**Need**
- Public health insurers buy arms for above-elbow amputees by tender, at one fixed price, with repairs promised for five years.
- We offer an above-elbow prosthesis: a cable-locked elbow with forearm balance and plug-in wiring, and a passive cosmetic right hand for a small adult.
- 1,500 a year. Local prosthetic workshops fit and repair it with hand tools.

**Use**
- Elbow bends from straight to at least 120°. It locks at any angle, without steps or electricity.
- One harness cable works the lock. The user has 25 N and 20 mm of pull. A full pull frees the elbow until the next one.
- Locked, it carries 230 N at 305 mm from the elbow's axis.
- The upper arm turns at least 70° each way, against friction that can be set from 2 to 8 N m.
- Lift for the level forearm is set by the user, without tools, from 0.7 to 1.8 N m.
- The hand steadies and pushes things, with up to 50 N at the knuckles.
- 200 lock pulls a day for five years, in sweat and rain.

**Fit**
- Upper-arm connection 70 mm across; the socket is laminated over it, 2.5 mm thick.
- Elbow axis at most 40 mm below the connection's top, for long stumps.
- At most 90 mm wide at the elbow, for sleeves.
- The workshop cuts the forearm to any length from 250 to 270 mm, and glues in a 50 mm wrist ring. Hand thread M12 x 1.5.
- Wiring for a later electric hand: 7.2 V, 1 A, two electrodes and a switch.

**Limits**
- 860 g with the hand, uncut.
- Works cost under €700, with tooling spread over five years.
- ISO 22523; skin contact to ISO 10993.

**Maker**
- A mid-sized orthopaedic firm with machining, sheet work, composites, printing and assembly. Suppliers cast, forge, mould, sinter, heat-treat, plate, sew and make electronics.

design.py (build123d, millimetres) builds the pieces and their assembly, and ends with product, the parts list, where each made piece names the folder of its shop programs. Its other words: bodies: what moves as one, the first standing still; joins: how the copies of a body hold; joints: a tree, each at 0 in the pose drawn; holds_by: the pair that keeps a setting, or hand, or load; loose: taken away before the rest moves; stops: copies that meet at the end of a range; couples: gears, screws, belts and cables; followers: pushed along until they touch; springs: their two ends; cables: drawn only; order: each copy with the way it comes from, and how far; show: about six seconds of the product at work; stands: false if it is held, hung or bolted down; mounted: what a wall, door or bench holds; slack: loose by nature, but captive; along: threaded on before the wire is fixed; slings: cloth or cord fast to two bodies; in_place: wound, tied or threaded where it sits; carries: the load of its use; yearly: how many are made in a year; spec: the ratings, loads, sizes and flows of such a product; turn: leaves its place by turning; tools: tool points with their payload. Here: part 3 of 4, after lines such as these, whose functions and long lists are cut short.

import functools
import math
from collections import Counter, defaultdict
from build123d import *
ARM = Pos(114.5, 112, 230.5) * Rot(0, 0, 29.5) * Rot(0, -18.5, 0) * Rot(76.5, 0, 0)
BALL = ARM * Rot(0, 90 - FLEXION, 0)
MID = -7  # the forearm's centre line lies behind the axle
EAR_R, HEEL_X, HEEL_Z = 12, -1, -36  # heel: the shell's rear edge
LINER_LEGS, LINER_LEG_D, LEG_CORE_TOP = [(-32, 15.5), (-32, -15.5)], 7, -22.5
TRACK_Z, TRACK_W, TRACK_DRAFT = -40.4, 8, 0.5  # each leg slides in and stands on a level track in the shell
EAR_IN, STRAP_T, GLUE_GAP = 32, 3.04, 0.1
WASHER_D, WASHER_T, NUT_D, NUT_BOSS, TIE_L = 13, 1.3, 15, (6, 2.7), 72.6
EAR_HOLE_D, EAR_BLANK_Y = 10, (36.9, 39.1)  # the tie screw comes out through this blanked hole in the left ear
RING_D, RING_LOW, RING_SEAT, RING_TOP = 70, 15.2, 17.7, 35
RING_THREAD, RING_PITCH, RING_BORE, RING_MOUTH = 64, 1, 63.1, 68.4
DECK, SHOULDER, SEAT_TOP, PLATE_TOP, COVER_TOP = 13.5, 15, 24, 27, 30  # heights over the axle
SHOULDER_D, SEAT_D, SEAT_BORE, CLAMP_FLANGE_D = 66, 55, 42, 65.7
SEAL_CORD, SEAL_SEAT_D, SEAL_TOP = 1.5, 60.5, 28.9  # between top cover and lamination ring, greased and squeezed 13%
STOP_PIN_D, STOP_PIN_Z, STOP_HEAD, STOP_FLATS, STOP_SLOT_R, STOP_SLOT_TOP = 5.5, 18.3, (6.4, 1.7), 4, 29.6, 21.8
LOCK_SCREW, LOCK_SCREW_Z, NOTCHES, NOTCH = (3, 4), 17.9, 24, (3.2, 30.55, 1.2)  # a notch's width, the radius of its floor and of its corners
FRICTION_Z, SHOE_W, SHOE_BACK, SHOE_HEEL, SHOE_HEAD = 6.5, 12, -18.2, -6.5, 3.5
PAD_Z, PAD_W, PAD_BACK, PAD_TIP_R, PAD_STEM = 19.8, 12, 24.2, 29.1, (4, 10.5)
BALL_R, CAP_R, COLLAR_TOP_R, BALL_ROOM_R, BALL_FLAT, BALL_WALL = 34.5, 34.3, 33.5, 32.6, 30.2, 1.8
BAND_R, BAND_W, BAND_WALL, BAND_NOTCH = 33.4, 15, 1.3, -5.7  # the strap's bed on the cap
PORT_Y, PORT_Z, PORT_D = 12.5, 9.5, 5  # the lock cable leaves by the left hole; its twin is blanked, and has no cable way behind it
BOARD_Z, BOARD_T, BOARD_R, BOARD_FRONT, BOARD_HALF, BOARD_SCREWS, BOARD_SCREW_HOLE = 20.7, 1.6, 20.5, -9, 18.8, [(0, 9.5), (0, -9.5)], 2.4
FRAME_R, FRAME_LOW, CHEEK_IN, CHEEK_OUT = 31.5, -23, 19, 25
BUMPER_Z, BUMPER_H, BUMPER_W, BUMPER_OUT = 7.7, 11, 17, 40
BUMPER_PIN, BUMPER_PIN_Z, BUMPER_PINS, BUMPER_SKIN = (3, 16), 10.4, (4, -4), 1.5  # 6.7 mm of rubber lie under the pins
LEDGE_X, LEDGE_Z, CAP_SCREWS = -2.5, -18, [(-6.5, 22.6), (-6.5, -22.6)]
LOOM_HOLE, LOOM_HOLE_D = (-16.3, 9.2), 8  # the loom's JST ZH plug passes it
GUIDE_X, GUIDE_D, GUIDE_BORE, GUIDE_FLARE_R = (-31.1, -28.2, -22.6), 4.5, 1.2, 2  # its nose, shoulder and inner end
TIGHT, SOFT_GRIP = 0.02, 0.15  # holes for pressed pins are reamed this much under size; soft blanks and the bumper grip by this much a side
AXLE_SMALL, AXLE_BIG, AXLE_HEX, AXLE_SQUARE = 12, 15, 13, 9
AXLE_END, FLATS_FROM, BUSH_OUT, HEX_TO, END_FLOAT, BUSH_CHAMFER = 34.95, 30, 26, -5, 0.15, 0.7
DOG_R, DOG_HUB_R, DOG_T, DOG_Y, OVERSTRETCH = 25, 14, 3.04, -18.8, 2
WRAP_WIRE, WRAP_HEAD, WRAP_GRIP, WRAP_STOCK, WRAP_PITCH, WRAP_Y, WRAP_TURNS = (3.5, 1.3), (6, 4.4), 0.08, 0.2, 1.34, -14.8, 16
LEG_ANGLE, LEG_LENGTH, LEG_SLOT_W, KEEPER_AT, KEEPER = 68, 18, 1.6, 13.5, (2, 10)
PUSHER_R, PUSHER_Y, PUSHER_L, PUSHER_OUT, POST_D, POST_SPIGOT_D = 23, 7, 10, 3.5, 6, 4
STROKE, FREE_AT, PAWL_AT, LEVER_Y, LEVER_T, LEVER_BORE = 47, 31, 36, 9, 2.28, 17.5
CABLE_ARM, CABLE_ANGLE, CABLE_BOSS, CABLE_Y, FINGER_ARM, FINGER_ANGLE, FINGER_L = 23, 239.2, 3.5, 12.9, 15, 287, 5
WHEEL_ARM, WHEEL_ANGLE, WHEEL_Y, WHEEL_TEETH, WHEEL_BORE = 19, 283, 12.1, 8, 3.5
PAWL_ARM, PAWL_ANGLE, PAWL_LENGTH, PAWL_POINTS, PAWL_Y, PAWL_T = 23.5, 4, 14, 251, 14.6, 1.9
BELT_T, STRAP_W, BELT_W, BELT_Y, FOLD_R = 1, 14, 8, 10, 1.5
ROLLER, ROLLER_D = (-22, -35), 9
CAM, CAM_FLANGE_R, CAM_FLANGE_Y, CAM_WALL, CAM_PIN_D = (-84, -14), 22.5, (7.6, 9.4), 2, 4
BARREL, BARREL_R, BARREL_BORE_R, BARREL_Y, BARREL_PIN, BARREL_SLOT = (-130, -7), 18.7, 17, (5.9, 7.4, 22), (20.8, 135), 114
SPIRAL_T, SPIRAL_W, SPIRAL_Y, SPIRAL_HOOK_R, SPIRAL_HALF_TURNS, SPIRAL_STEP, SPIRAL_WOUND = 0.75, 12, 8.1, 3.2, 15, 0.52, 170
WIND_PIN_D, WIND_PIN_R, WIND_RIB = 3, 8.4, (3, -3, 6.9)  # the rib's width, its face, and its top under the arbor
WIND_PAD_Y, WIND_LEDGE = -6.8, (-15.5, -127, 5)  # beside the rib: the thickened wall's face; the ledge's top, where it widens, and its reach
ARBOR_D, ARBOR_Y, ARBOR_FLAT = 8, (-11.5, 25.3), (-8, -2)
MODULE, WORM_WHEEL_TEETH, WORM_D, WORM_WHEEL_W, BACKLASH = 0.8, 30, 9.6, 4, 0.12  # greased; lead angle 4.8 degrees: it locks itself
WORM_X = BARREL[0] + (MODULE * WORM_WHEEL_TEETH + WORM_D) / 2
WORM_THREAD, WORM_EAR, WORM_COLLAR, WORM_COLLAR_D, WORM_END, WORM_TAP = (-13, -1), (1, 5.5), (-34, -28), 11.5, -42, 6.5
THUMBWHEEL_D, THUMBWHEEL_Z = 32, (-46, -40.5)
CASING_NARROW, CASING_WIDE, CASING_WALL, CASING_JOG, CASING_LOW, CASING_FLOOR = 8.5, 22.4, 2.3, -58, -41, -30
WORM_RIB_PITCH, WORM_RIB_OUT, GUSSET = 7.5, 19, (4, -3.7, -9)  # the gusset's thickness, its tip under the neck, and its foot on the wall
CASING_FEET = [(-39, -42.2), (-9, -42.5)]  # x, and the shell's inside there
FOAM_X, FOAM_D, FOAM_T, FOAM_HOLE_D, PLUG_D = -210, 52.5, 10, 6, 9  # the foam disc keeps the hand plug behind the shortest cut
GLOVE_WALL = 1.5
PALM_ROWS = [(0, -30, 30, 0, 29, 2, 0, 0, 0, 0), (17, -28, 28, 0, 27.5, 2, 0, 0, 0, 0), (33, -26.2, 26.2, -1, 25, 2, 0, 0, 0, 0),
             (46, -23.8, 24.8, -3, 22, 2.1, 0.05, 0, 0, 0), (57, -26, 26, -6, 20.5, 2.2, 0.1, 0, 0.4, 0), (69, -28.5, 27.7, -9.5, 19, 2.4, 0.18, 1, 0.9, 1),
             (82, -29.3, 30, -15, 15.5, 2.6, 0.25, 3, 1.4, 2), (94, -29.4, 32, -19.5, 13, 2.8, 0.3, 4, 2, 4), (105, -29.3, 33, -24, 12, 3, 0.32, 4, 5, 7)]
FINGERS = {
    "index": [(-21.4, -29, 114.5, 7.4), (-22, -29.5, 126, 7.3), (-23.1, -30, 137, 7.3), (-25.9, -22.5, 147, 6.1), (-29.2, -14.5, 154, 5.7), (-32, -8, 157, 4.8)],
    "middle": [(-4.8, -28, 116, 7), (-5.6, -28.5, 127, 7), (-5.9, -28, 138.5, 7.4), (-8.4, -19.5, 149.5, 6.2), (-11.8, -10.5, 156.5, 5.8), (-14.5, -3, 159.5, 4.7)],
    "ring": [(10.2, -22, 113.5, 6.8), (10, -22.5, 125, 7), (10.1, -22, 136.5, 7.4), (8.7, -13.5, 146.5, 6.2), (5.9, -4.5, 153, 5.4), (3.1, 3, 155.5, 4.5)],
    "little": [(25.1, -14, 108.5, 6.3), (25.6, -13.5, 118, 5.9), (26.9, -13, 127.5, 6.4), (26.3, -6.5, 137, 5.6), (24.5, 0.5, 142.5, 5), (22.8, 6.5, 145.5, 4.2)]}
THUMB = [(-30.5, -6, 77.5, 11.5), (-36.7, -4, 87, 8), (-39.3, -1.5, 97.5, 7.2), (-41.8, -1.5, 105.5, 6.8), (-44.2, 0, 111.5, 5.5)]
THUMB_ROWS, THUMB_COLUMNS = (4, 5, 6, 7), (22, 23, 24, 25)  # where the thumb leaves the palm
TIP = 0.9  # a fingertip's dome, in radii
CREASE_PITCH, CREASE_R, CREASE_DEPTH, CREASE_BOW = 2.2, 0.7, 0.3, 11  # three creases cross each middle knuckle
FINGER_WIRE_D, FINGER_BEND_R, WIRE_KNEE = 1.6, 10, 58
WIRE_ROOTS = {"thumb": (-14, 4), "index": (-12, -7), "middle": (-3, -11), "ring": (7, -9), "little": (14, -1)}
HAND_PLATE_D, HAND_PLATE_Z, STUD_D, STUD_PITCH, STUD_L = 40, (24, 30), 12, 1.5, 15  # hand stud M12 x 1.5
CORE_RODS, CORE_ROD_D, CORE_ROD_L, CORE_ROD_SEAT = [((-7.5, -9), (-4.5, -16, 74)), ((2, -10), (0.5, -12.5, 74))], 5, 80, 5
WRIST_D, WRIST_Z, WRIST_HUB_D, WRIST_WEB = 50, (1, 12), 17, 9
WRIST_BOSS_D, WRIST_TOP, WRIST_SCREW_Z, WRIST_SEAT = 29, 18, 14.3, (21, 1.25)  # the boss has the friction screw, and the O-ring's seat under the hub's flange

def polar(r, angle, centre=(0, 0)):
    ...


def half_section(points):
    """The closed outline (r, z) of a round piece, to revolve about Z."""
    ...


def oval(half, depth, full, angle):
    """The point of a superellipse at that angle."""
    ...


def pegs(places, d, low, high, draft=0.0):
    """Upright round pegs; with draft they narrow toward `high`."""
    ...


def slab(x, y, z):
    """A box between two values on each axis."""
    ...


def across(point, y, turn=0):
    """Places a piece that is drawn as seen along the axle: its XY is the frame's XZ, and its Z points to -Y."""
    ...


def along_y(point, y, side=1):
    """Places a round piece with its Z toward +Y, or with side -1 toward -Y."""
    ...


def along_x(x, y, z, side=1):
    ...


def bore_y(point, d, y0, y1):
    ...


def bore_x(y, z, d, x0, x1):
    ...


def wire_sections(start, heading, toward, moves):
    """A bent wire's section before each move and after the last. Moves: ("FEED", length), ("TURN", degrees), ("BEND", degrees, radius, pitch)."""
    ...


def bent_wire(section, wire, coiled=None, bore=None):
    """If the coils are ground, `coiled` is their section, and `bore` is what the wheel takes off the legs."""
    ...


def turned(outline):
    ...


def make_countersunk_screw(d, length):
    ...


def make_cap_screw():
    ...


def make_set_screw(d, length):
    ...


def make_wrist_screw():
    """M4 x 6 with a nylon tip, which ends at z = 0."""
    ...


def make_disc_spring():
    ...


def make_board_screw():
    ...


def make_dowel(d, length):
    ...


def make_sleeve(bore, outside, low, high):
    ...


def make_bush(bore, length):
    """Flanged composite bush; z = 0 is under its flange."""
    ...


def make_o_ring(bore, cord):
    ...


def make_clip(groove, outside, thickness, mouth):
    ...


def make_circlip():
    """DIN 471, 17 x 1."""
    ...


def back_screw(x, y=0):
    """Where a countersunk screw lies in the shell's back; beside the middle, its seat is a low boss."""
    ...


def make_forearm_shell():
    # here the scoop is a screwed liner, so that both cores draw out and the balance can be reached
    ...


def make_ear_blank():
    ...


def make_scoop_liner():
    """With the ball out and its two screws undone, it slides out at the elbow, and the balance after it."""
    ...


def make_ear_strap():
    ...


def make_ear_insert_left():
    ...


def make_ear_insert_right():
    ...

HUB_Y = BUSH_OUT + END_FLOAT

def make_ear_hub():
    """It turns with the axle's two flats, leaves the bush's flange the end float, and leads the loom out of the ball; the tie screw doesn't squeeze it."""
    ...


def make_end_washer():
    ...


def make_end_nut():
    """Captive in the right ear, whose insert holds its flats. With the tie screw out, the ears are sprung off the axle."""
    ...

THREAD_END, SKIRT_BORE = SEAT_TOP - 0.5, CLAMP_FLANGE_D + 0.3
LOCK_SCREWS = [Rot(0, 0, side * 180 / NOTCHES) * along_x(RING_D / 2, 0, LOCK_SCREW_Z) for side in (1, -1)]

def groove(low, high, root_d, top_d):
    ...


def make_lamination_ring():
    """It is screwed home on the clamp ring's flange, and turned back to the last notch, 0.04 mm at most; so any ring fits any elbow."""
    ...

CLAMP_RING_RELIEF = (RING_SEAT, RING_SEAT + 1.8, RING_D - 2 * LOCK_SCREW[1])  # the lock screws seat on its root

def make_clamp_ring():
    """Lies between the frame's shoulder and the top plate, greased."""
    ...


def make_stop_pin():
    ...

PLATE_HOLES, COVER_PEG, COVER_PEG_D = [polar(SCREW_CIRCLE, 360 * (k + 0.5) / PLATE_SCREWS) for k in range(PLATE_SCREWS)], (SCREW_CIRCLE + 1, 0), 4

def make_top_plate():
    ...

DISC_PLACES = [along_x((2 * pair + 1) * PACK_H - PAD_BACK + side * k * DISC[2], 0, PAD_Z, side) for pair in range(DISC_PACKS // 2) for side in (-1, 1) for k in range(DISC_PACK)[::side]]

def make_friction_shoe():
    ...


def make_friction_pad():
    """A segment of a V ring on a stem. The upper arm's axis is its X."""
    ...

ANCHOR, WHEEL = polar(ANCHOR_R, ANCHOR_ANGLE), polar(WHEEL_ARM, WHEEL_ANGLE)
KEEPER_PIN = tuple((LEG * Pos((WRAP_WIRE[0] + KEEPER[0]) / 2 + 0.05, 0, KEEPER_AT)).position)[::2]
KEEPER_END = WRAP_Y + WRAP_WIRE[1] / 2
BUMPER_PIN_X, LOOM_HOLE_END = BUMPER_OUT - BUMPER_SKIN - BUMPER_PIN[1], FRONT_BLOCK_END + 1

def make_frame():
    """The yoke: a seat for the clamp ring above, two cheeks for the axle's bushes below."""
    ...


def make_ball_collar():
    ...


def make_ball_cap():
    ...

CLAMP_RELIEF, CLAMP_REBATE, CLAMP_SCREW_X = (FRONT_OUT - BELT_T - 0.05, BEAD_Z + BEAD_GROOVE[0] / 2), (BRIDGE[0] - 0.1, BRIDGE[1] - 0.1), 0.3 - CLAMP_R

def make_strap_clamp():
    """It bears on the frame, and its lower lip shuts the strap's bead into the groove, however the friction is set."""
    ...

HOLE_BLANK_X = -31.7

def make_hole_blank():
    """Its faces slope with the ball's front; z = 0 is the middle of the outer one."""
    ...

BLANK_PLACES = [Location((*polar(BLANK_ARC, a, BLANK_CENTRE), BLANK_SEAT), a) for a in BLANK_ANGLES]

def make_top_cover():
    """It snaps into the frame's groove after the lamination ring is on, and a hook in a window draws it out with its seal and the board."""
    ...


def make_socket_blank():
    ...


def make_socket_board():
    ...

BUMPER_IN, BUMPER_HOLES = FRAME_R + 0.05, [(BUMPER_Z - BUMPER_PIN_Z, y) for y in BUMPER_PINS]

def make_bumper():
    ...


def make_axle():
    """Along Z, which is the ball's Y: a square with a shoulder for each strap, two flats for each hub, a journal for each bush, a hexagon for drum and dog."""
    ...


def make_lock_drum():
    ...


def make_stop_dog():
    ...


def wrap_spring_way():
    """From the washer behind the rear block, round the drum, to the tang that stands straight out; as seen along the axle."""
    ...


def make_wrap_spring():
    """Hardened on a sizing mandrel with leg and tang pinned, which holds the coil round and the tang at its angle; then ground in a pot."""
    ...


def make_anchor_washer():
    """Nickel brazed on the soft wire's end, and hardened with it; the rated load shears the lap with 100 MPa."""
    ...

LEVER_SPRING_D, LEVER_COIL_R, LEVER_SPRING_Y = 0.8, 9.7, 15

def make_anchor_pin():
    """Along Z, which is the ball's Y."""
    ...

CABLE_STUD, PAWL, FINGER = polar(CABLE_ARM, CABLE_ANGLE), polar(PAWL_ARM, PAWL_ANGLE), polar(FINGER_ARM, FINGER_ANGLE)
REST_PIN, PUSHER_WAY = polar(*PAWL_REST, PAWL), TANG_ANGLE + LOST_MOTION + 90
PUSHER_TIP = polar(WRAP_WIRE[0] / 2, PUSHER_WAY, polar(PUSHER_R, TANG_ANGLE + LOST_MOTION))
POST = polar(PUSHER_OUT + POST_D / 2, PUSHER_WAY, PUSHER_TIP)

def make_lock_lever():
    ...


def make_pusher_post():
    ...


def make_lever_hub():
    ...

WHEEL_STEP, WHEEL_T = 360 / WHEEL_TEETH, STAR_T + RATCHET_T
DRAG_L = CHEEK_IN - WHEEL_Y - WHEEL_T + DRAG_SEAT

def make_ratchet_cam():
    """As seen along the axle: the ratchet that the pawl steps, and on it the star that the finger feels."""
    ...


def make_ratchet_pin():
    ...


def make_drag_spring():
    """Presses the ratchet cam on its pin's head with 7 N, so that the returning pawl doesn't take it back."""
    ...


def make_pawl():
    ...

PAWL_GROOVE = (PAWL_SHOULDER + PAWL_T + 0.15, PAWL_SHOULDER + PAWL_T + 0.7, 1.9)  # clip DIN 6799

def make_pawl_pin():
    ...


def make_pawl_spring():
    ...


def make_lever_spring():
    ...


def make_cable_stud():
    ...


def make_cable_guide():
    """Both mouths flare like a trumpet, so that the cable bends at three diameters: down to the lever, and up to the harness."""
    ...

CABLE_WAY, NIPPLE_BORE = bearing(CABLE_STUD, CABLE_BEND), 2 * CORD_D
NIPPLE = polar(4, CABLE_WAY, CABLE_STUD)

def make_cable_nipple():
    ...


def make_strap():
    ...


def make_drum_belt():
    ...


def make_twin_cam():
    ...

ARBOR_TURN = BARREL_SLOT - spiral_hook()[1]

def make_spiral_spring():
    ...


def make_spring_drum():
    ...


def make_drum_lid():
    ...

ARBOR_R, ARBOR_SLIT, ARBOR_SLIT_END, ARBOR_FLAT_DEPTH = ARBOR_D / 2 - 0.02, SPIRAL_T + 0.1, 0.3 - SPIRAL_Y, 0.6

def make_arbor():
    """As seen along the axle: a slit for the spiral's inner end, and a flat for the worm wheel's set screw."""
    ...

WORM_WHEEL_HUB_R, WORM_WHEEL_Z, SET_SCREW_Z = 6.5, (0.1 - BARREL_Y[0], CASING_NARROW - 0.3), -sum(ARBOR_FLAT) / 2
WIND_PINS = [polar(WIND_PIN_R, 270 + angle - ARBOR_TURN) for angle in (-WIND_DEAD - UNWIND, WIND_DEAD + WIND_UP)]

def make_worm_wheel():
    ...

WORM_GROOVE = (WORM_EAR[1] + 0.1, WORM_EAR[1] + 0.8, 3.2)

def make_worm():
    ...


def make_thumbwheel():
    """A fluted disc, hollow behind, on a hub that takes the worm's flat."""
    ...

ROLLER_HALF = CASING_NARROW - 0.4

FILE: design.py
GUIDE_ROLLER = [(2.05, -ROLLER_HALF), (ROLLER_D / 2, -ROLLER_HALF), (ROLLER_D / 2, ROLLER_HALF), (2.05, ROLLER_HALF)]


def make_guide_roller():
    return turned(GUIDE_ROLLER)


NOSE = BUMPER_Z - BUMPER_H / 2  # meets the bumper when the arm is straight
CASING_UNDERSIDE = [(-137, -14), (-123, CASING_FLOOR), (-56, CASING_FLOOR), (-45, CASING_LOW), (NOSE, CASING_LOW)]
CASING_TOPSIDE = [(NOSE, -36), (-10, -36), (-20, -29.5), (-36, -26), (-58, -17), (-80, -6), (-108, WORM_EAR[1]), (-120, WORM_EAR[1]), (-137, -1)]
CASING_BORES = [(ROLLER, 4 - 0.03), (CAM, CAM_PIN_D - 0.03), (BARREL, ARBOR_D + 0.1)]
WORM_BOSS_LOW, WORM_EAR_W, FLOOR_TOP, FLOOR_RIB_LOW = WORM_COLLAR[0] - 1, 8, CASING_FLOOR + 2.5, CASING_FLOOR - 7
SHUT_OFF = 3  # the lean of the steel under the worm's ear, in degrees; the floor is wider beside its window


def casing_side():
    with BuildSketch(Plane.XZ) as sketch:
        Polygon(*CASING_UNDERSIDE, *CASING_TOPSIDE, align=None)
    return sketch.sketch


def casing_plan(grow):
    near, far = CASING_NARROW + grow, CASING_WIDE + grow
    with BuildSketch(Plane.XY.offset(CASING_LOW)) as sketch:
        Polygon((-145, -near), (10, -near), (10, near), (CASING_JOG + grow, near), (CASING_JOG + grow, far), (-145, far), align=None)
    return sketch.sketch


def ear_neck():
    """The worm's upper bearing stands on it. It is widest at the wall, and narrow over the lower bearing, whose gap it sets."""
    with BuildSketch(Plane.XY.offset(WORM_EAR[0])) as sketch:
        Polygon(*[(WORM_X + side * WORM_EAR_W / 4, y) for side, y in ((-2, -CASING_NARROW - 1), (2, -CASING_NARROW - 1), (1, 0), (-1, 0))], align=None)
    return sketch.sketch


def ear_window():
    """Open under the worm's upper bearing, for the steel that forms it; along the wall it has the wall's draft."""
    with BuildPart() as part:
        extrude(ear_neck(), amount=-40, taper=-SHUT_OFF)
        add(pegs([(WORM_X, 0)], WORM_EAR_W, WORM_EAR[0], FLOOR_TOP, -SHUT_OFF))
        split(bisect_by=Plane((WORM_X, -CASING_NARROW - 0.2, WORM_EAR[0]), z_dir=(0, *polar(1, -0.6))))
    return part.part


def floor_ribs():
    """Under the floor, on both sides of the worm's lower bearing."""
    with BuildPart() as part:
        with BuildSketch(Plane.XY.offset(CASING_FLOOR)):
            with Locations(*((WORM_X + side * WORM_RIB_PITCH, 0) for side in (1, -1))):
                Rectangle(CASING_WALL + 0.3, 2 * CASING_WIDE + 4)
        extrude(amount=-10, taper=0.6)
        with BuildSketch(Plane.YZ.offset(WORM_X)):
            Polygon((0.5 - WORM_RIB_OUT, CASING_FLOOR), (-CASING_NARROW - 4, FLOOR_RIB_LOW), (CASING_NARROW, FLOOR_RIB_LOW), (CASING_WIDE + 1, CASING_FLOOR), align=None)
        extrude(amount=2 * WORM_RIB_PITCH, both=True, mode=Mode.INTERSECT)
    return part.part


def ear_gusset():
    thickness, tip, foot = GUSSET
    with BuildPart() as part:
        with BuildSketch(Plane.XY.offset(WORM_EAR[0])):
            with Locations((WORM_X, 0)):
                Rectangle(thickness, 2 * CASING_NARROW + 4)
        extrude(amount=foot - WORM_EAR[0], taper=0.6)
        with BuildSketch(Plane.YZ.offset(WORM_X)):
            Polygon((tip, WORM_EAR[0]), (-CASING_NARROW - 1, WORM_EAR[0]), (-CASING_NARROW - 1, foot), align=None)
        extrude(amount=thickness, both=True, mode=Mode.INTERSECT)
    return part.part


def stop_buttress():
    """A sloping ledge ties the stop rib to the floor and widens under the worm wheel; above it the wall is thicker."""
    back, end, top = -CASING_NARROW - 1, WORM_X - WORM_RIB_PITCH, BARREL[1] - WIND_RIB[2]
    ledge_top, widens_from, reach = WIND_LEDGE
    with BuildPart() as part:
        with BuildSketch(Plane.XY.offset(top)):
            Polygon((BARREL[0], back), (end, back), (end, reach), (widens_from, WIND_RIB[1]), (BARREL[0], WIND_RIB[1]), align=None)
        extrude(amount=CASING_FLOOR - top, taper=-0.6)
        with BuildSketch(Plane.XZ):
            Polygon((BARREL[0], ledge_top), (BARREL[0], CASING_FLOOR), (end, CASING_FLOOR), (end, FLOOR_TOP), align=None)
        extrude(amount=-back, both=True, mode=Mode.INTERSECT)
        with BuildSketch(Plane.XY.offset(top)):
            Polygon((BARREL[0], back), (end, back), (end, WIND_PAD_Y), (BARREL[0], WIND_PAD_Y), align=None)
        extrude(amount=CASING_FLOOR - top, taper=-0.6)
    return part.part


@functools.cache
def casing_moulding():
    """Two walls on three floors, as it leaves the mould."""
    with BuildPart() as part:
        extrude(casing_plan(CASING_WALL + 0.3), amount=50, taper=0.6)
        with BuildSketch(Plane.XY.offset(CASING_LOW)):  # the ribs behind the worm
            with Locations((WORM_X, -WORM_RIB_OUT / 2)), GridLocations(WORM_RIB_PITCH, 0, 3, 1):
                Rectangle(CASING_WALL + 0.8, WORM_RIB_OUT)
        extrude(amount=50, taper=0.6)
        extrude(casing_plan(-0.3), amount=50, taper=-0.6, mode=Mode.SUBTRACT)
        with BuildSketch(Plane.XY.offset(BARREL[1] - WIND_RIB[2])):  # the rib that stops the worm wheel's pins
            with Locations((BARREL[0], WIND_RIB[1])):
                Rectangle(WIND_RIB[0], CASING_NARROW + WIND_RIB[1] + 1, align=(Align.CENTER, Align.MAX))
        extrude(amount=-15, taper=-0.6)
        add(stop_buttress())
        extrude(casing_side(), amount=40, both=True, mode=Mode.INTERSECT)
        wall = CASING_NARROW + 1
        add([slab((-122.5, -104), (-wall, CASING_WIDE + 1), (CASING_FLOOR, FLOOR_TOP)), floor_ribs(),
             slab((-44, -33), (-wall, wall), (CASING_LOW, CASING_LOW + 2.5)),
             slab((-14, NOSE), (-wall, wall), (CASING_LOW, CASING_LOW + 2.5)), slab((HEEL_X, NOSE), (-wall, wall), (CASING_LOW - 3.5, -36))])
        # the worm's bearings
        add(pegs([(WORM_X, 0)], WORM_COLLAR_D + 5, FLOOR_TOP, WORM_BOSS_LOW, 1))
        add(pegs([(WORM_X, 0)], WORM_COLLAR_D + 0.2, FLOOR_TOP, WORM_BOSS_LOW, -0.5), mode=Mode.SUBTRACT)
        add(ear_window(), mode=Mode.SUBTRACT)
        extrude(ear_neck(), amount=WORM_EAR[1] - WORM_EAR[0])
        add([pegs([(WORM_X, 0)], WORM_EAR_W, *WORM_EAR), ear_gusset()])
        add(pegs([(WORM_X, 0)], 4.1, *WORM_EAR), mode=Mode.SUBTRACT)
        # feet for the inserts
        for x, z in CASING_FEET:
            add([pegs([(x, 0)], 8, CASING_LOW, z + 6, 1), pegs([(x, 0)], 8, CASING_LOW, z, 1)])
            add(pegs([(x, 0)], 4, z, z + 6), mode=Mode.SUBTRACT)
    return part.part


def make_balance_casing():
    with BuildPart() as part:
        add(casing_moulding())
        add([bore_y(centre, d, -12, 30) for centre, d in CASING_BORES], mode=Mode.SUBTRACT)
    return part.part


def make_foam_disc():
    return make_sleeve(FOAM_HOLE_D, FOAM_D, 0, FOAM_T)


def make_hand_plug():
    return turned([(0, 0), (PLUG_D / 2, 0), (PLUG_D / 2, 10), (2, 10), (2, 13), (0, 13)])


# ================================================================ hand
def palm_ring(z, x0, x1, y, half, full, skew, arch, relief, drop):
    """26 points round the palm: its thumb side, twelve over the back, the outer side, twelve over the palm."""
    fine = [oval((x1 - x0) / 2, half, full, 180 + a) for a in range(361)]
    run = [0]
    for a, b in zip(fine, fine[1:]):
        run.append(run[-1] + math.dist(a, b))
    ring = []
    for k in range(26):
        u, v = fine[min(range(361), key=lambda i: abs(run[i] - run[-1] * k / 26))]
        across = u / ((x1 - x0) / 2)
        ridge = relief * (0.6 if k % 3 == 2 else -0.4) if 0 < k < 13 else 0
        ring.append(Vector((x0 + x1) / 2 + u, y + v + skew * u + arch * across ** 2 - ridge, z - drop * max(across, 0) ** 2))
    return ring


def digit_rings(rows, count, start):
    """A ring of points at each row of a finger, square to its bones and beginning on the side `start`; then the tip."""
    centres, rings = [Vector(row[:3]) for row in rows], []
    swell = 3 / (2 + math.cos(2 * math.pi / count))  # the smooth surface lies inside its net
    for k, row in enumerate(rows):
        along = (centres[min(k + 1, len(rows) - 1)] - centres[max(k - 1, 0)]).normalized()
        start = (start - along * start.dot(along)).normalized()
        rings.append([centres[k] + (start * c + along.cross(start) * s) * row[3] * swell for c, s in (polar(1, 360 * i / count) for i in range(count))])
    return rings, centres[-1] + along * rows[-1][3] * TIP

@functools.cache
def hand_net():
    """The net of four-sided meshes that the hand's surface is drawn over: its points by name, and the meshes."""
    points = {("palm", j, k): p for j, row in enumerate(PALM_ROWS) for k, p in enumerate(palm_ring(*row))}
    palm = [[("palm", j, k) for k in range(26)] for j in range(len(PALM_ROWS))]

    def band(low, high):
        return [(low[k - 1], low[k], high[k], high[k - 1]) for k in range(len(low))]

    def digit(name, rows, count, start):
        rings, points[name, "tip"] = digit_rings(rows, count, start)
        points.update({(name, j, k): p for j, ring in enumerate(rings) for k, p in enumerate(ring)})
        loops = [[(name, j, k) for k in range(count)] for j in range(len(rings))]
        meshes.extend(mesh for low, high in zip(loops, loops[1:]) for mesh in band(low, high))
        meshes.extend((loops[-1][k - 2], loops[-1][k - 1], loops[-1][k], (name, "tip")) for k in range(0, count, 2))
        return loops[0]

    meshes = [mesh for low, high in zip(palm, palm[1:]) for mesh in band(low, high)]
    roots = [digit(name, rows, 8, Vector(-1, -0.2, 0)) for name, rows in FINGERS.items()]
    meshes += band(palm[-1], [roots[0][0], *(r[k] for r in roots for k in (1, 2, 3)), roots[-1][4], *(r[k] for r in roots[::-1] for k in (5, 6, 7))])
    for a, b in zip(roots, roots[1:]):  # the webs
        meshes += [(a[3], b[1], b[0], a[4]), (a[4], b[0], b[7], a[5])]
    patch = [[palm[j][k] for k in THUMB_COLUMNS] for j in THUMB_ROWS]
    inside = {name for row in patch[1:-1] for name in row[1:-1]}
    hole = [*patch[0], *(row[-1] for row in patch[1:-1]), *patch[-1][::-1], *(row[0] for row in patch[-2:0:-1])]
    meshes = [mesh for mesh in meshes if not inside & set(mesh)]
    meshes += band(hole, digit("thumb", THUMB, len(hole), points[hole[0]] - sum((points[n] for n in hole), Vector()) / len(hole)))
    return points, meshes


@functools.cache
def hand_surface(wall=0):
    """The smooth surface over the net, one patch a mesh, `wall` inside the skin. It is open at the cuff."""
    points, meshes = hand_net()
    corners = [(m[i], m[i - 3], m[i - 2], m[i - 1]) for m in meshes for i in range(4)]
    cuff = {name for name in points if name[:2] == ("palm", 0)}
    normal, count = defaultdict(Vector), Counter(c[0] for c in corners)
    for v, a, _, b in corners:
        normal[v] += (points[a] - points[v]).cross(points[b] - points[v]).normalized()
    at = {v: points[v] - (Vector(n.X, n.Y, 0) if v in cuff else n).normalized() * wall for v, n in normal.items()}
    inner, beside, node = {}, defaultdict(list), defaultdict(Vector)
    for v, a, far, b in corners:
        n = 4 if v in cuff else count[v]
        inner[v, a] = (at[v] * n + (at[a] + at[b]) * 2 + at[far]) / (n + 5)
        for w in (a, b):
            beside[v, w].append(inner[v, a])
    edge = {(v, w): (p[0] + p[1]) / 2 if len(p) == 2 else (at[v] * 2 + at[w]) / 3 for (v, w), p in beside.items()}
    for (v, w), p in edge.items():
        if v not in cuff or w in cuff:
            node[v] += p / count[v]
    return [Face.make_bezier_surface([[node[a], edge[a, d], edge[d, a], node[d]], [edge[a, b], inner[a, b], inner[d, a], edge[d, c]],
                                      [edge[b, a], inner[b, c], inner[c, d], edge[c, d]], [node[b], edge[b, c], edge[c, b], node[c]]]) for a, b, c, d in meshes]


@functools.cache
def hand_body(wall=0):
    """The hand as one solid; with a wall, the room inside the glove."""
    faces = hand_surface(wall)
    mouth = Wire([e for f in faces for e in f.edges() if e.position_at(0.5).Z < 1e-6])
    return Solid(Shell([*faces, Face(mouth)]))


@functools.cache
def creases():
    """Each is a thin bow that dips into the back of its finger."""
    bows, bow = [], Solid.make_torus(CREASE_BOW, CREASE_R, major_angle=80).rotate(Axis.Z, -40).translate((CREASE_R - CREASE_DEPTH - CREASE_BOW, 0, 0))
    for rows in FINGERS.values():
        before, joint = (Vector(row[:3]) for row in rows[1:3])
        bone = (joint - before).normalized()
        for k in range(3):
            inside = joint - bone * CREASE_PITCH * k
            skin, out = min(hand_body().find_intersection_points(Axis(inside, (0, -1, 0))), key=lambda hit: (hit[0] - inside + Vector(0, rows[2][3], 0)).length)
            bows.append(Plane(skin, x_dir=out, z_dir=out.cross(bone).cross(out)) * bow)
    return bows


def make_glove():
    outside, inside = hand_surface(), hand_surface(GLOVE_WALL)
    rims = [Wire([e for f in faces for e in f.edges() if e.position_at(0.5).Z < 1e-6]) for faces in (outside, inside)]
    with BuildPart() as part:
        add(Solid(Shell([*outside, *inside, Face(rims[0], [rims[1]])])), clean=False)
        add(creases(), mode=Mode.SUBTRACT, clean=False)
    return part.part


def finger_line(name):
    """The corners of a finger's wire: up from the plate, through the palm, and along the finger's bones."""
    rows = [THUMB[k] for k in (0, 2, 4)] if name == "thumb" else [FINGERS[name][k] for k in (0, 2, 3, 4)]
    return [Vector(*WIRE_ROOTS[name], HAND_PLATE_Z[0] + 1), Vector(*WIRE_ROOTS[name], WIRE_KNEE - 10 * (name == "thumb")), *(Vector(row[:3]) for row in rows)]


def finger_way(name):
    """The feeds, turns and bends that take the wire round those corners."""
    corners = finger_line(name)
    runs = [b - a for a, b in zip(corners, corners[1:])]
    moves, used, normal = [], 0, runs[0].cross(runs[1])
    for run, after in zip(runs, runs[1:]):
        angle, turn = run.get_angle(after), normal.get_signed_angle(run.cross(after), run)
        cut = FINGER_BEND_R * math.tan(math.radians(angle / 2))
        moves += [("FEED", run.length - used - cut), *[("TURN", turn)] * bool(moves), ("BEND", angle, FINGER_BEND_R, 0)]
        used, normal = cut, run.cross(after)
    return corners[0], runs[0].normalized(), runs[0].cross(runs[1]).cross(runs[0]).normalized(), [*moves, ("FEED", runs[-1].length - used)]


def finger_wire(name):
    return bent_wire(Face(Wire.make_circle(FINGER_WIRE_D / 2)), finger_way(name))


def make_thumb_wire():
    return finger_wire("thumb")


def make_index_wire():
    return finger_wire("index")


def make_middle_wire():
    return finger_wire("middle")


def make_ring_wire():
    return finger_wire("ring")


def make_little_wire():
    return finger_wire("little")


STUD_END, STUD_RELIEF = HAND_PLATE_Z[0] - STUD_L, (HAND_PLATE_Z[0] - 2.5, HAND_PLATE_Z[0], STUD_D - 2.2)
HAND_PLATE_GROOVE = (HAND_PLATE_Z[0] + 2, HAND_PLATE_Z[0] + 4, HAND_PLATE_D - 3)  # keys the foam

HAND_PLATE_OUTSIDE = [(STUD_D / 2 - 1, STUD_END), (STUD_D / 2, STUD_END + 1), *groove(*STUD_RELIEF, STUD_D)[:3], (HAND_PLATE_D / 2, HAND_PLATE_Z[0]),
                      *groove(*HAND_PLATE_GROOVE, HAND_PLATE_D), (HAND_PLATE_D / 2, HAND_PLATE_Z[1])]
WIRE_HOLE_D = FINGER_WIRE_D - 0.015
CORE_PLACES = [Plane((*foot, HAND_PLATE_Z[1]), z_dir=heading).location * Pos(0, 0, -CORE_ROD_SEAT) for foot, heading in CORE_RODS]


def make_core_rod():
    return make_dowel(CORE_ROD_D, CORE_ROD_L)


def core_bores(d, end):
    """Round bars along the palm's rods, from under the plate to that far along each rod."""
    return [place * Solid.make_cylinder(d / 2, end + 3, Plane((0, 0, -3))) for place in CORE_PLACES]


def make_hand_plate():
    with BuildPart() as part:
        revolve(half_section([(0, STUD_END), *HAND_PLATE_OUTSIDE, (0, HAND_PLATE_Z[1])]), Axis.Z)
        add(pegs(WIRE_ROOTS.values(), WIRE_HOLE_D, *HAND_PLATE_Z), mode=Mode.SUBTRACT)
        add(core_bores(CORE_ROD_D - TIGHT, CORE_ROD_SEAT + 2), mode=Mode.SUBTRACT)
    return part.part


@functools.cache
def inner_hand_body():
    with BuildPart() as part:
        add(hand_body(GLOVE_WALL), clean=False)
        add(slab((-60, 60), (-60, 60), (-1, HAND_PLATE_Z[0])), mode=Mode.SUBTRACT, clean=False)
    return part.part


def hand_skeleton():
    """The plate with its wires and rods, round which the inner hand is foamed."""
    with BuildPart() as part:
        add([make_hand_plate(), pegs(WIRE_ROOTS.values(), FINGER_WIRE_D, *HAND_PLATE_Z), *map(finger_wire, WIRE_ROOTS), *core_bores(CORE_ROD_D, CORE_ROD_L)])
    return part.part


def make_inner_hand():
    with BuildPart() as part:
        add(inner_hand_body(), clean=False)
        add(hand_skeleton(), mode=Mode.SUBTRACT, clean=False)
    return part.part


WRIST_GROOVES, WRIST_WALL = [(z, z + 2, WRIST_D - 1.4) for z in (3, 7)], 2  # the grooves key the glue
WRIST_RING_OUTSIDE = [(WRIST_D / 2 - 0.5, WRIST_Z[0]), (WRIST_D / 2, WRIST_Z[0] + 0.5), *(p for g in WRIST_GROOVES for p in groove(*g, WRIST_D)), (WRIST_D / 2, WRIST_Z[1]),
                      (WRIST_BOSS_D / 2, WRIST_Z[1]), (WRIST_BOSS_D / 2, WRIST_TOP)]
WRIST_RING_INSIDE = [(WRIST_SEAT[0] / 2, WRIST_TOP), (WRIST_SEAT[0] / 2, WRIST_TOP - WRIST_SEAT[1]), (WRIST_HUB_D / 2, WRIST_TOP - WRIST_SEAT[1]),
                     (WRIST_HUB_D / 2, WRIST_WEB), (WRIST_D / 2 - WRIST_WALL, WRIST_WEB), (WRIST_D / 2 - WRIST_WALL, WRIST_Z[0])]


def make_wrist_ring():
    """The O-ring holds the hand's turn with about 0.4 N m, and the friction screw adds up to 1 N m."""
    with BuildPart() as part:
        revolve(half_section(WRIST_RING_OUTSIDE + WRIST_RING_INSIDE), Axis.Z)
        add(bore_x(0, WRIST_SCREW_Z, 4, 0, WRIST_BOSS_D), mode=Mode.SUBTRACT)
    return part.part


WRIST_HUB_OD, WRIST_HUB_LOW, WRIST_FLANGE_R, WRIST_FLATS, WRIST_FLATS_LOW = WRIST_HUB_D - 0.06, WRIST_WEB - 3, 11, 19, WRIST_TOP + 1
WRIST_HUB_GROOVE = (WRIST_WEB - 1.1, WRIST_WEB, 16.2)  # circlip DIN 471
WRIST_HUB_OUTSIDE = [(WRIST_HUB_OD / 2 - 0.5, WRIST_HUB_LOW), (WRIST_HUB_OD / 2, WRIST_HUB_LOW + 0.5), *groove(*WRIST_HUB_GROOVE, WRIST_HUB_OD),
                     (WRIST_HUB_OD / 2, WRIST_TOP), (WRIST_FLANGE_R, WRIST_TOP), (WRIST_FLANGE_R, HAND_PLATE_Z[0])]


def make_wrist_hub():
    """With the glove's cuff rolled back, a thin 19 mm spanner holds its flats while the hand is screwed on or off."""
    with BuildPart() as part:
        revolve(half_section([(STUD_D / 2, WRIST_HUB_LOW), *WRIST_HUB_OUTSIDE, (STUD_D / 2, HAND_PLATE_Z[0])]), Axis.Z)
        add([slab((-12, 12), (side * WRIST_FLATS / 2, side * 12), (WRIST_FLATS_LOW, HAND_PLATE_Z[0])) for side in (1, -1)], mode=Mode.SUBTRACT)
    return part.part


# ================================================================ assembly
FLIP = Rot(180, 0, 0)
ARBOR_AT = ARM * across(BARREL, 0, ARBOR_TURN)
PUSHER_AT = BALL * across(PUSHER_TIP, PUSHER_Y, PUSHER_WAY) * Rot(0, 90, 0)
LEG_AT = BALL * across((0, 0), WRAP_Y) * wire_sections(*wrap_spring_way())[0].location
NIPPLE_AT = BALL * across(NIPPLE, CABLE_Y, CABLE_WAY) * Rot(0, 90, 0)
WORM_AT = ARM * Pos(WORM_X, 0, 0)

if __name__ == "__main__":
    ear_strap, ear_hub, socket_blank, disc_spring = make_ear_strap(), make_ear_hub(), make_socket_blank(), make_disc_spring()
    assembly = Compound(children=[
        BALL * make_lamination_ring(),  # Lamination ring-1
        BALL * make_clamp_ring(),  # Clamp ring-1
        BALL * make_frame(),  # Frame-1
        BALL * make_top_plate(),  # Top plate-1
        *[BALL * Pos(x, y, PLATE_TOP) * make_countersunk_screw(3, 8) for x, y in PLATE_HOLES],  # Plate screw
        BALL * Pos(0, 0, (PLATE_TOP + SEAL_TOP) / 2) * make_o_ring(60.5, SEAL_CORD),  # Ring seal-1
        *[BALL * place * make_set_screw(*LOCK_SCREW) for place in LOCK_SCREWS],  # Ring lock screw
        BALL * along_x(SEAT_D / 2, 0, STOP_PIN_Z) * make_stop_pin(),  # Stop pin-1
        BALL * along_x(0, 0, PAD_Z, -1) * make_friction_pad(),  # Friction pad-1
        *[BALL * place * disc_spring for place in DISC_PLACES],  # Disc spring
        BALL * make_friction_shoe(),  # Friction shoe-1
        BALL * along_x(CLAMP_SCREW_X, 0, FRICTION_Z, -1) * make_countersunk_screw(4, 16),  # Friction screw-1
        BALL * make_strap_clamp(),  # Strap clamp-1
        BALL * make_ball_collar(),  # Ball collar-1
        BALL * make_ball_cap(),  # Ball cap-1
        *[BALL * Pos(x, y, LEDGE_Z - 2) * FLIP * make_cap_screw() for x, y in CAP_SCREWS],  # Cap screw
        BALL * along_x(HOLE_BLANK_X, -PORT_Y, PORT_Z, -1) * make_hole_blank(),  # Hole blank-1
        BALL * make_top_cover(),  # Top cover-1
        *[BALL * place * socket_blank for place in BLANK_PLACES],  # Socket blank
        BALL * Pos(0, 0, BOARD_Z) * make_socket_board(),  # Socket board-1
        *[BALL * Pos(x, y, BOARD_Z) * FLIP * make_board_screw() for x, y in BOARD_SCREWS],  # Board screw
        BALL * along_x(BUMPER_IN, 0, BUMPER_Z) * make_bumper(),  # Bumper-1
        *[BALL * along_x(BUMPER_PIN_X, y, BUMPER_PIN_Z) * make_dowel(*BUMPER_PIN) for y in BUMPER_PINS],  # Bumper pin
        BALL * along_y(KEEPER_PIN, KEEPER_END, -1) * make_dowel(*KEEPER),  # Keeper pin-1
        BALL * along_y((0, 0), CHEEK_OUT) * make_bush(AXLE_BIG, 9),  # Large bush-1
        BALL * along_y((0, 0), -CHEEK_OUT, -1) * make_bush(AXLE_SMALL, 7),  # Small bush-1
        BALL * across((0, 0), WRAP_Y) * make_wrap_spring(),  # Wrap spring-1
        LEG_AT * make_anchor_washer(),  # Anchor washer-1
        BALL * along_y(ANCHOR, 0) * make_anchor_pin(),  # Anchor pin-1
        BALL * across((0, 0), LEVER_Y + LEVER_T) * make_lock_lever(),  # Lock lever-1
        BALL * along_y((0, 0), LEVER_Y) * make_lever_hub(),  # Lever hub-1
        BALL * along_y(CABLE_STUD, LEVER_Y) * make_cable_stud(),  # Cable stud-1
        BALL * along_y(FINGER, LEVER_Y) * make_dowel(2, FINGER_L),  # Lever finger-1
        BALL * across(POST, LEVER_Y + LEVER_T, PUSHER_WAY) * make_pusher_post(),  # Pusher post-1
        PUSHER_AT * Pos(0, 0, PUSHER_L) * make_set_screw(3, PUSHER_L),  # Spring pusher-1
        BALL * along_y(REST_PIN, LEVER_Y) * make_dowel(2, 8),  # Rest pin-1
        BALL * across((0, 0), LEVER_SPRING_Y) * make_lever_spring(),  # Lever spring-1
        BALL * across(PAWL, PAWL_Y + PAWL_T) * make_pawl(),  # Pawl-1
        BALL * along_y(PAWL, LEVER_Y) * make_pawl_pin(),  # Pawl pin-1
        BALL * along_y(PAWL, LEVER_Y + PAWL_GROOVE[0]) * make_clip(1.9, 4.5, 0.5, 1.55),  # Pawl clip-1
        BALL * across(PAWL, PAWL_Y) * make_pawl_spring(),  # Pawl spring-1
        BALL * across(WHEEL, WHEEL_Y + WHEEL_T) * make_ratchet_cam(),  # Ratchet cam-1
        BALL * along_y(WHEEL, WHEEL_Y) * make_ratchet_pin(),  # Ratchet pin-1
        BALL * along_y(WHEEL, CHEEK_IN - DRAG_L) * make_drag_spring(),  # Drag spring-1
        BALL * along_y(LOOM_HOLE, -CHEEK_IN, -1) * make_sleeve(3.2, 8.5, 0, 5),  # Loom bush-1
        BALL * along_x(GUIDE_X[0], PORT_Y, PORT_Z) * make_cable_guide(),  # Cable guide-1
        NIPPLE_AT * make_cable_nipple(),  # Cable nipple-1
        ARM * along_y((0, 0), 0) * make_axle(),  # Axle-1
        ARM * along_y((0, 0), 0) * make_lock_drum(),  # Lock drum-1
        ARM * across((0, 0), DOG_Y + DOG_T) * make_stop_dog(),  # Stop dog-1
        ARM * along_y((0, 0), HUB_Y) * Rot(0, 0, -90) * ear_hub,  # Ear hub-1
        ARM * across((0, 0), -HUB_Y) * ear_hub,  # Ear hub-2
        ARM * across((0, 0), EAR_IN + STRAP_T) * ear_strap,  # Ear strap-1
        ARM * across((0, 0), -EAR_IN) * ear_strap,  # Ear strap-2
        ARM * make_ear_insert_left(),  # Ear insert left-1
        ARM * make_ear_insert_right(),  # Ear insert right-1
        ARM * along_y((0, 0), EAR_IN + STRAP_T) * make_end_washer(),  # End washer-1
        ARM * along_y((0, 0), -EAR_IN - STRAP_T, -1) * make_end_nut(),  # End nut-1
        ARM * along_y((0, 0), EAR_IN + STRAP_T + WASHER_T) * make_countersunk_screw(4, TIE_L),  # Tie screw-1
        ARM * make_forearm_shell(),  # Forearm shell-1
        ARM * along_y((0, 0), EAR_BLANK_Y[0]) * make_ear_blank(),  # Ear blank-1
        ARM * make_scoop_liner(),  # Scoop liner-1
        *[ARM * Pos(x, y, TRACK_Z) * FLIP * make_sleeve(3, 4, -4, 0) for x, y in LINER_LEGS],  # Liner insert
        *[ARM * back_screw(*leg) * make_countersunk_screw(3, 8) for leg in LINER_LEGS],  # Liner screw
        ARM * make_balance_casing(),  # Balance casing-1
        *[ARM * Pos(x, 0, z) * FLIP * make_sleeve(3, 4, -4, 0) for x, z in CASING_FEET],  # Casing insert
        *[ARM * back_screw(x) * make_countersunk_screw(3, 8) for x, _ in CASING_FEET],  # Casing screw
        ARM * along_y(ROLLER, 0) * make_guide_roller(),  # Guide roller-1
        ARM * along_y(ROLLER, -11) * make_dowel(4, 22),  # Roller pin-1
        ARM * across(CAM, CAM_FLANGE_Y[0]) * make_twin_cam(),  # Twin cam-1
        ARM * along_y(CAM, -10.5) * make_dowel(CAM_PIN_D, 35),  # Cam pin-1
        ARM * across((0, 0), 0) * make_strap(),  # Strap-1
        ARM * across((0, 0), BELT_Y + BELT_W) * make_drum_belt(),  # Drum belt-1
        ARM * across(BARREL, BARREL_Y[2]) * make_spring_drum(),  # Spring drum-1
        ARM * across(BARREL, BARREL_Y[1]) * make_drum_lid(),  # Drum lid-1
        ARM * along_y(polar(*BARREL_PIN, BARREL), BARREL_Y[0] + 0.05) * make_dowel(2, 16),  # Belt pin-1
        ARM * across(BARREL, SPIRAL_Y + SPIRAL_W / 2, ARBOR_TURN) * make_spiral_spring(),  # Spiral spring-1
        ARBOR_AT * make_arbor(),  # Arbor-1
        ARBOR_AT * make_worm_wheel(),  # Worm wheel-1
        ARBOR_AT * along_x(ARBOR_FLAT_DEPTH - ARBOR_R - 3, 0, SET_SCREW_Z, -1) * make_set_screw(3, 3),  # Set screw-1
        *[ARBOR_AT * Pos(x, y, -WORM_WHEEL_W / 2) * make_dowel(WIND_PIN_D, 8) for x, y in WIND_PINS],  # Wind stop pin
        WORM_AT * make_worm(),  # Worm-1
        WORM_AT * Pos(0, 0, WORM_GROOVE[0] + 0.05) * Rot(0, 0, 90) * make_clip(3.2, 7, 0.6, 2.6),  # Worm clip-1
        WORM_AT * make_thumbwheel(),  # Thumbwheel-1
        WORM_AT * Pos(0, 0, THUMBWHEEL_Z[0]) * FLIP * make_countersunk_screw(3, 8),  # Thumbwheel screw-1
        ARM * along_x(FOAM_X, 0, MID) * make_foam_disc(),  # Foam disc-1
        ARM * along_x(FOAM_X, 0, MID) * make_hand_plug(),  # Hand plug-1
        Pos(0, 0, 0) * make_wrist_ring(),  # Wrist ring-1
        Pos(0, 0, 0) * make_wrist_hub(),  # Wrist hub-1
        Pos(0, 0, WRIST_TOP - WRIST_SEAT[1] / 2) * make_o_ring(17, 1.5),  # Wrist friction ring-1
        along_x(WRIST_HUB_OD / 2, 0, WRIST_SCREW_Z) * make_wrist_screw(),  # Wrist friction screw-1
        Pos(0, 0, WRIST_WEB - 1.05) * make_circlip(),  # Wrist circlip-1
        Pos(0, 0, 0) * make_hand_plate(),  # Hand plate-1
        *[place * make_core_rod() for place in CORE_PLACES],  # Core rod
        Pos(0, 0, 0) * make_thumb_wire(),  # Thumb wire-1
        Pos(0, 0, 0) * make_index_wire(),  # Index wire-1
        Pos(0, 0, 0) * make_middle_wire(),  # Middle wire-1
        Pos(0, 0, 0) * make_ring_wire(),  # Ring wire-1
        Pos(0, 0, 0) * make_little_wire(),  # Little wire-1
        Pos(0, 0, 0) * make_inner_hand(),  # Inner hand-1
        Pos(0, 0, 0) * make_glove(),  # Glove-1
    ])


# ================================================================ product
def at(frame, x=0.0, y=0.0, z=0.0):
    return [round(v, 3) for v in (frame * Pos(x, y, z)).position]


def way(frame, x=0.0, y=0.0, z=0.0):
    return [round(v, 6) for v in ((frame * Pos(x, y, z)).position - frame.position).normalized()]


def on_axle(frame, point, y=0.0):
    return at(frame, point[0], y, point[1])


def hinge(name, on, moves, frame, point, **more):
    """A hinge that lies along the axle."""
    return {"name": name, "type": "hinge", "on": on, "moves": moves, "at": on_axle(frame, point), "axis": way(frame, y=1), **more}


def put(copies, frame, x=0.0, y=0.0, z=0.0):
    """The copies come in a straight line from that far off."""
    return {"put": copies.split(", "), "from": way(frame, x, y, z), "travel": round(math.hypot(x, y, z), 1)}


def led(copies, frame, *stations):
    """The copies come by way of these places, listed from their seat outward."""
    moves = [Vector(at(frame, *b)) - Vector(at(frame, *a)) for a, b in zip([(0, 0, 0), *stations], stations)]
    return {"put": copies.split(", "), "path": [[round(v, 3) for v in move] for move in moves]}


def spring(copy, first, last, frame, wire):
    """A torsion spring, from the tip of one leg to the tip of the other."""
    ends = wire_sections(*wire)
    return {"copy": copy, "from": [first, at(frame, *ends[0].origin)], "to": [last, at(frame, *ends[-1].origin)]}


def passing(body, frame, point, heading):
    return [body, at(frame, *point), way(frame, *heading)]


def loom(beside):
    """The way of one of the loom's two strands: from the board through the right cheek, round the ear hub and down the forearm to the hand plug.
    Its first loop lets the top cover be lifted out with the board plugged in, and its last lets the plug reach the wrist."""
    (x, z), y, r = LOOM_HOLE, beside - BUSH_OUT - 0.7, 12.5
    ball = [((BOARD_FRONT + 1, beside, BOARD_Z + BOARD_T + 1.5), (-1, 0, 0)), ((-10.8 - beside, 5, 24.8), (0, 1, 0)), ((-10.8 - beside, 15, 21.5), (0, 0, -1)),
            ((-10.8 - beside, 6, 18.5), (0, -1, 0)), ((-10.8 - beside, -7, 17.5), (0, -1, -0.3)), ((x - 1 - beside, -CHEEK_IN + 3, z + 1.5), (-0.2, -1, -0.3)),
            ((x - beside, 1 - CHEEK_OUT, z), (0, -1, 0)), ((-11.5, y, r - 0.5), (1, 0, 0.3)), ((0, y, r), (1, 0, 0)), ((r, y, 0), (0, 0, -1))]
    arm = [((0, y, -r), (-1, 0, 0)), ((-6.8, y, -8.6), (-0.2, 0, 1)), ((-6.2 - 0.7 * beside, 0.9 - BALL_FLAT, -6.2 + 0.7 * beside), (0, -1, 0)),
           ((-9 - 0.7 * beside, 0.8 - EAR_IN, -9 + 0.7 * beside), (-1, 0, -1)), ((-13 - beside, 0.8 - EAR_IN, -15.5), (-0.3, 0, -1)), ((-20, 1 - EAR_IN, -21.5 + beside), (-1, 0, 0)),
           ((-60, 1 - EAR_IN, -14 + beside), (-1, 0, 0.1)), ((-140, -22, MID + beside), (-1, 0.1, 0)), ((-180, -16, MID + beside), (-1, 0.3, 0)),
           ((-180, 14, MID + beside - 12), (1, 0, 0)), ((-156, 8, MID + beside), (0, -0.6, 1)), ((FOAM_X + 13, 0, MID + beside), (-1, 0, 0))]
    return [*(passing("ball", BALL, *station) for station in ball), *(passing("forearm", ARM, *station) for station in arm)]


def swing(elbow, **more):
    """The forearm's move, with the guide roller that the strap turns."""
    return {"elbow": elbow, "roller": round(elbow * (2 * BAND_R + BELT_T) / (ROLLER_D + BELT_T)), **more}


def pull(count, rest):
    """One full pull on the lock cable, which steps the ratchet cam by a tooth and a little more, and its release, on which the finger centres the cam."""
    return [{"move": {"lock cable": CABLE_TOUCH}, "seconds": 0.2}, {"move": {"lock cable": CABLE_TRAVEL, "ratchet": count * WHEEL_STEP + OVERSTEP}, "seconds": 0.2},
            {"move": {"lock cable": CABLE_TOUCH + 1}, "seconds": 0.1}, {"move": {"lock cable": CABLE_TOUCH, "ratchet": count * WHEEL_STEP}, "seconds": 0.1},
            {"move": {"lock cable": rest}, "seconds": 0.15}]


def group(name, first, *steps):
    return {"group": name, "steps": [{"put": [first]}, *steps]}


def several(name, count):
    return ", ".join(f"{name}-{k + 1}" for k in range(count))


def made(name, material, finish, **more):
    return {name: {"folder": name.lower().replace(" ", "_"), "material": material, "finish": finish, **more}}


def bought(name, size, **more):
    return {name: {"bought": size, **more}}


def thread(male, d, pitch, low, high):
    return {"threads": [{"male": male, "d": d, "pitch": pitch, "from": [0, 0, low], "to": [0, 0, high]}]}


FOREARM_SKIN, BALL_SKIN, HAND_SKIN = "#e8c09a plastic", "#dca577 plastic", "#a87e66 rubber"
BUSH_METAL = {"material": "mild steel strip with sintered bronze and PTFE lining", "finish": "tin-plated steel"}

PIN_METAL = {"material": "hardened steel, 60 HRC", "finish": "ground steel"}
HAND, WIRES = Location(), [f"{name.capitalize()} wire" for name in WIRE_ROOTS]
CABLE_TRAVEL, OVERSTEP = 17, 7  # the cable's stroke, and the degrees by which it takes the ratchet cam past its tooth
CABLE_FREE, CABLE_TOUCH = (round(CABLE_TRAVEL * angle / STROKE, 2) for angle in (FREE_AT, PAWL_AT))

product = {
    "name": "Above-elbow prosthesis with cable lock, forearm balance and cosmetic hand",
    "yearly": 1500,
    "pieces": {
        **made("Lamination ring", "aluminium 6061-T6", "aluminium", **thread(False, RING_THREAD, RING_PITCH, RING_SEAT, THREAD_END)),
        **made("Clamp ring", "aluminium 7075-T6", "aluminium", **thread(True, RING_THREAD, RING_PITCH, CLAMP_RING_RELIEF[1], THREAD_END)),
        **made("Frame", "aluminium 7075-T6", "aluminium"),
        **made("Top plate", "aluminium 6061-T6", "aluminium"),
        **made("Friction shoe", "aluminium 7075-T6", "aluminium"), **made("Friction pad", "phosphor bronze", "bronze"), **made("Stop pin", "stainless steel 303", "stainless steel"),
        **made("Strap clamp", "aluminium 6061-T6", "#dca577 paint"),
        **made("Ball collar", "ABS", BALL_SKIN), **made("Ball cap", "ABS", BALL_SKIN), **made("Top cover", "acetal (POM)", FOREARM_SKIN),
        **made("Hole blank", "TPE", BALL_SKIN), **made("Socket blank", "TPE", FOREARM_SKIN), **made("Bumper", "rubber", "#dca577 rubber"),
        **made("Socket board", "FR4", "green"),
        **made("Axle", "stainless steel 420", "stainless steel"), **made("Stop dog", "stainless steel 420", "stainless steel"),
        **made("Lock drum", "stainless steel 420", "stainless steel"), **made("Wrap spring", "stainless steel 420", "stainless steel"),
        **made("Anchor washer", "stainless steel 420", "stainless steel"), **made("Anchor pin", "stainless steel 303", "stainless steel"),
        **made("Lock lever", "stainless steel 420", "stainless steel"), **made("Lever hub", "acetal (POM)", "white plastic"),
        **made("Pusher post", "stainless steel 303", "stainless steel"), **made("Cable stud", "stainless steel 303", "stainless steel"),
        **made("Lever spring", "stainless spring steel 301", "stainless steel", flexible=True), **made("Pawl spring", "stainless spring steel 301", "stainless steel", flexible=True),
        **made("Pawl", "stainless steel 420", "stainless steel"), **made("Pawl pin", "stainless steel 303", "stainless steel"),
        **made("Ratchet cam", "stainless steel 420", "stainless steel"), **made("Ratchet pin", "stainless steel 303", "stainless steel"),
        **made("Drag spring", "stainless spring steel 301", "stainless steel"), **made("Cable guide", "brass C360", "nickel"), **made("Cable nipple", "brass C260", "nickel"),
        **made("Ear hub", "acetal (POM)", BALL_SKIN), **made("Ear strap", "stainless spring steel 301", "stainless steel"),
        **made("Ear insert left", "PA6-GF30", BALL_SKIN), **made("Ear insert right", "PA6-GF30", BALL_SKIN),
        **made("End washer", "stainless steel 303", "stainless steel"), **made("End nut", "stainless steel 303", "stainless steel", **thread(False, 4, 0.7, -NUT_BOSS[1], WASHER_T)),
        **made("Forearm shell", "ABS", FOREARM_SKIN), **made("Scoop liner", "ABS", FOREARM_SKIN), **made("Ear blank", "TPE", FOREARM_SKIN),
        **made("Foam disc", "foam", "grey foam"),
        **made("Balance casing", "PA6-GF30", BALL_SKIN), **made("Guide roller", "acetal (POM)", "black plastic"), **made("Twin cam", "acetal (POM)", "white plastic"),
        **made("Strap", "fabric", "#e6cfae fabric"), **made("Drum belt", "fabric", "#e6cfae fabric"),
        **made("Spring drum", "acetal (POM)", "white plastic"), **made("Drum lid", "acetal (POM)", "white plastic"),
        **made("Spiral spring", "spring steel", "blued steel", flexible=True),
        **made("Arbor", "stainless steel 303", "stainless steel"), **made("Worm wheel", "brass C360", "brass"), **made("Worm", "stainless steel 303", "stainless steel"),
        **made("Thumbwheel", "ABS", BALL_SKIN),
        **made("Wrist ring", "aluminium 6061-T6", "aluminium"),
        **made("Wrist hub", "brass C360", "brass", **thread(False, STUD_D, STUD_PITCH, WRIST_HUB_LOW, HAND_PLATE_Z[0])),
        **made("Hand plate", "aluminium 6061-T6", "aluminium", **thread(True, STUD_D, STUD_PITCH, STUD_END, STUD_RELIEF[0])),
        **made("Core rod", "aluminium 6061-T6", "aluminium"),
        **{name: entry for wire in WIRES for name, entry in made(wire, "stainless steel 304", "stainless steel").items()},
        **made("Inner hand", "foam", "#d9c3a5 foam"), **made("Glove", "silicone", HAND_SKIN),
        # Plate, tie and set screws go in with thread locker; the spring pusher, both friction screws and the screw in the ABS thumbwheel have a nylon patch.
        **bought("Plate screw", "ISO10642 M3x8"), **bought("Casing screw", "ISO10642 M3x8"), **bought("Liner screw", "ISO10642 M3x8"), **bought("Thumbwheel screw", "ISO10642 M3x8"),
        **bought("Tie screw", "long countersunk socket screw M4, cut to length", material="stainless steel 304", finish="stainless steel", grams=7.5, **thread(True, 4, 0.7, -TIE_L, 17 - TIE_L)),
        **bought("Friction screw", "ISO10642 M4x16", finish="#5a4636 paint"), **bought("Cap screw", "ISO7380 M2.5x8"),
        **bought("Board screw", "TAPPING 2.2x6.5"), **bought("Set screw", "ISO4026 M3x3"), **bought("Casing insert", "INSERT M3x4"), **bought("Liner insert", "INSERT M3x4"),
        **bought("Ring lock screw", "ISO4026 M3x4"), **bought("Spring pusher", "ISO4026 M3x10"),
        **bought("Wrist friction screw", "set screw with nylon tip M4 x 6, socket 2", material="steel, 45H", finish="black steel", grams=0.4, **thread(True, 4, 0.7, 1, 6)),
        **bought("Disc spring", "disc spring DIN 2093 A, 8 x 4.2 x 0.4, 210 N", material="stainless spring steel 301", finish="stainless steel", grams=0.11, flexible=True),
        **bought("Bumper pin", "hardened dowel pin 3 m6 x 16, steel, ISO 8734", **PIN_METAL, grams=0.88), **bought("Keeper pin", "ISO2338 2x10"),
        **bought("Lever finger", "hardened dowel pin 2 m6 x 5, steel, ISO 8734", **PIN_METAL, grams=0.12),
        **bought("Rest pin", "ISO2338 2x8"), **bought("Wind stop pin", "ISO2338 3x8"), **bought("Roller pin", "ISO2338 4x22"), **bought("Cam pin", "ISO2338 4x35"),
        **bought("Belt pin", "grooved pin ISO 8740 2 x 16", material="stainless steel 303", finish="stainless steel", grams=0.39),
        **bought("Worm clip", "DIN6799 3.2"), **bought("Pawl clip", "DIN6799 1.9"),
        **bought("Ring seal", "ORING 60.5x1.5"), **bought("Wrist friction ring", "ORING 17x1.5"),
        **bought("Large bush", "flanged composite bush 15 x 17 x 9, flange 23", **BUSH_METAL, grams=4.9),
        **bought("Small bush", "flanged composite bush 12 x 14 x 7, flange 20", **BUSH_METAL, grams=3.35),
        **bought("Loom bush", "slit silicone sleeve, bore 3.2, outside 8.5, 5 long", material="silicone", finish="white rubber", grams=0.28),
        **bought("Wrist circlip", "shaft circlip DIN 471 17 x 1, groove 16.2 x 1.1", material="spring steel", finish="blackened spring steel", grams=0.833, flexible=True),
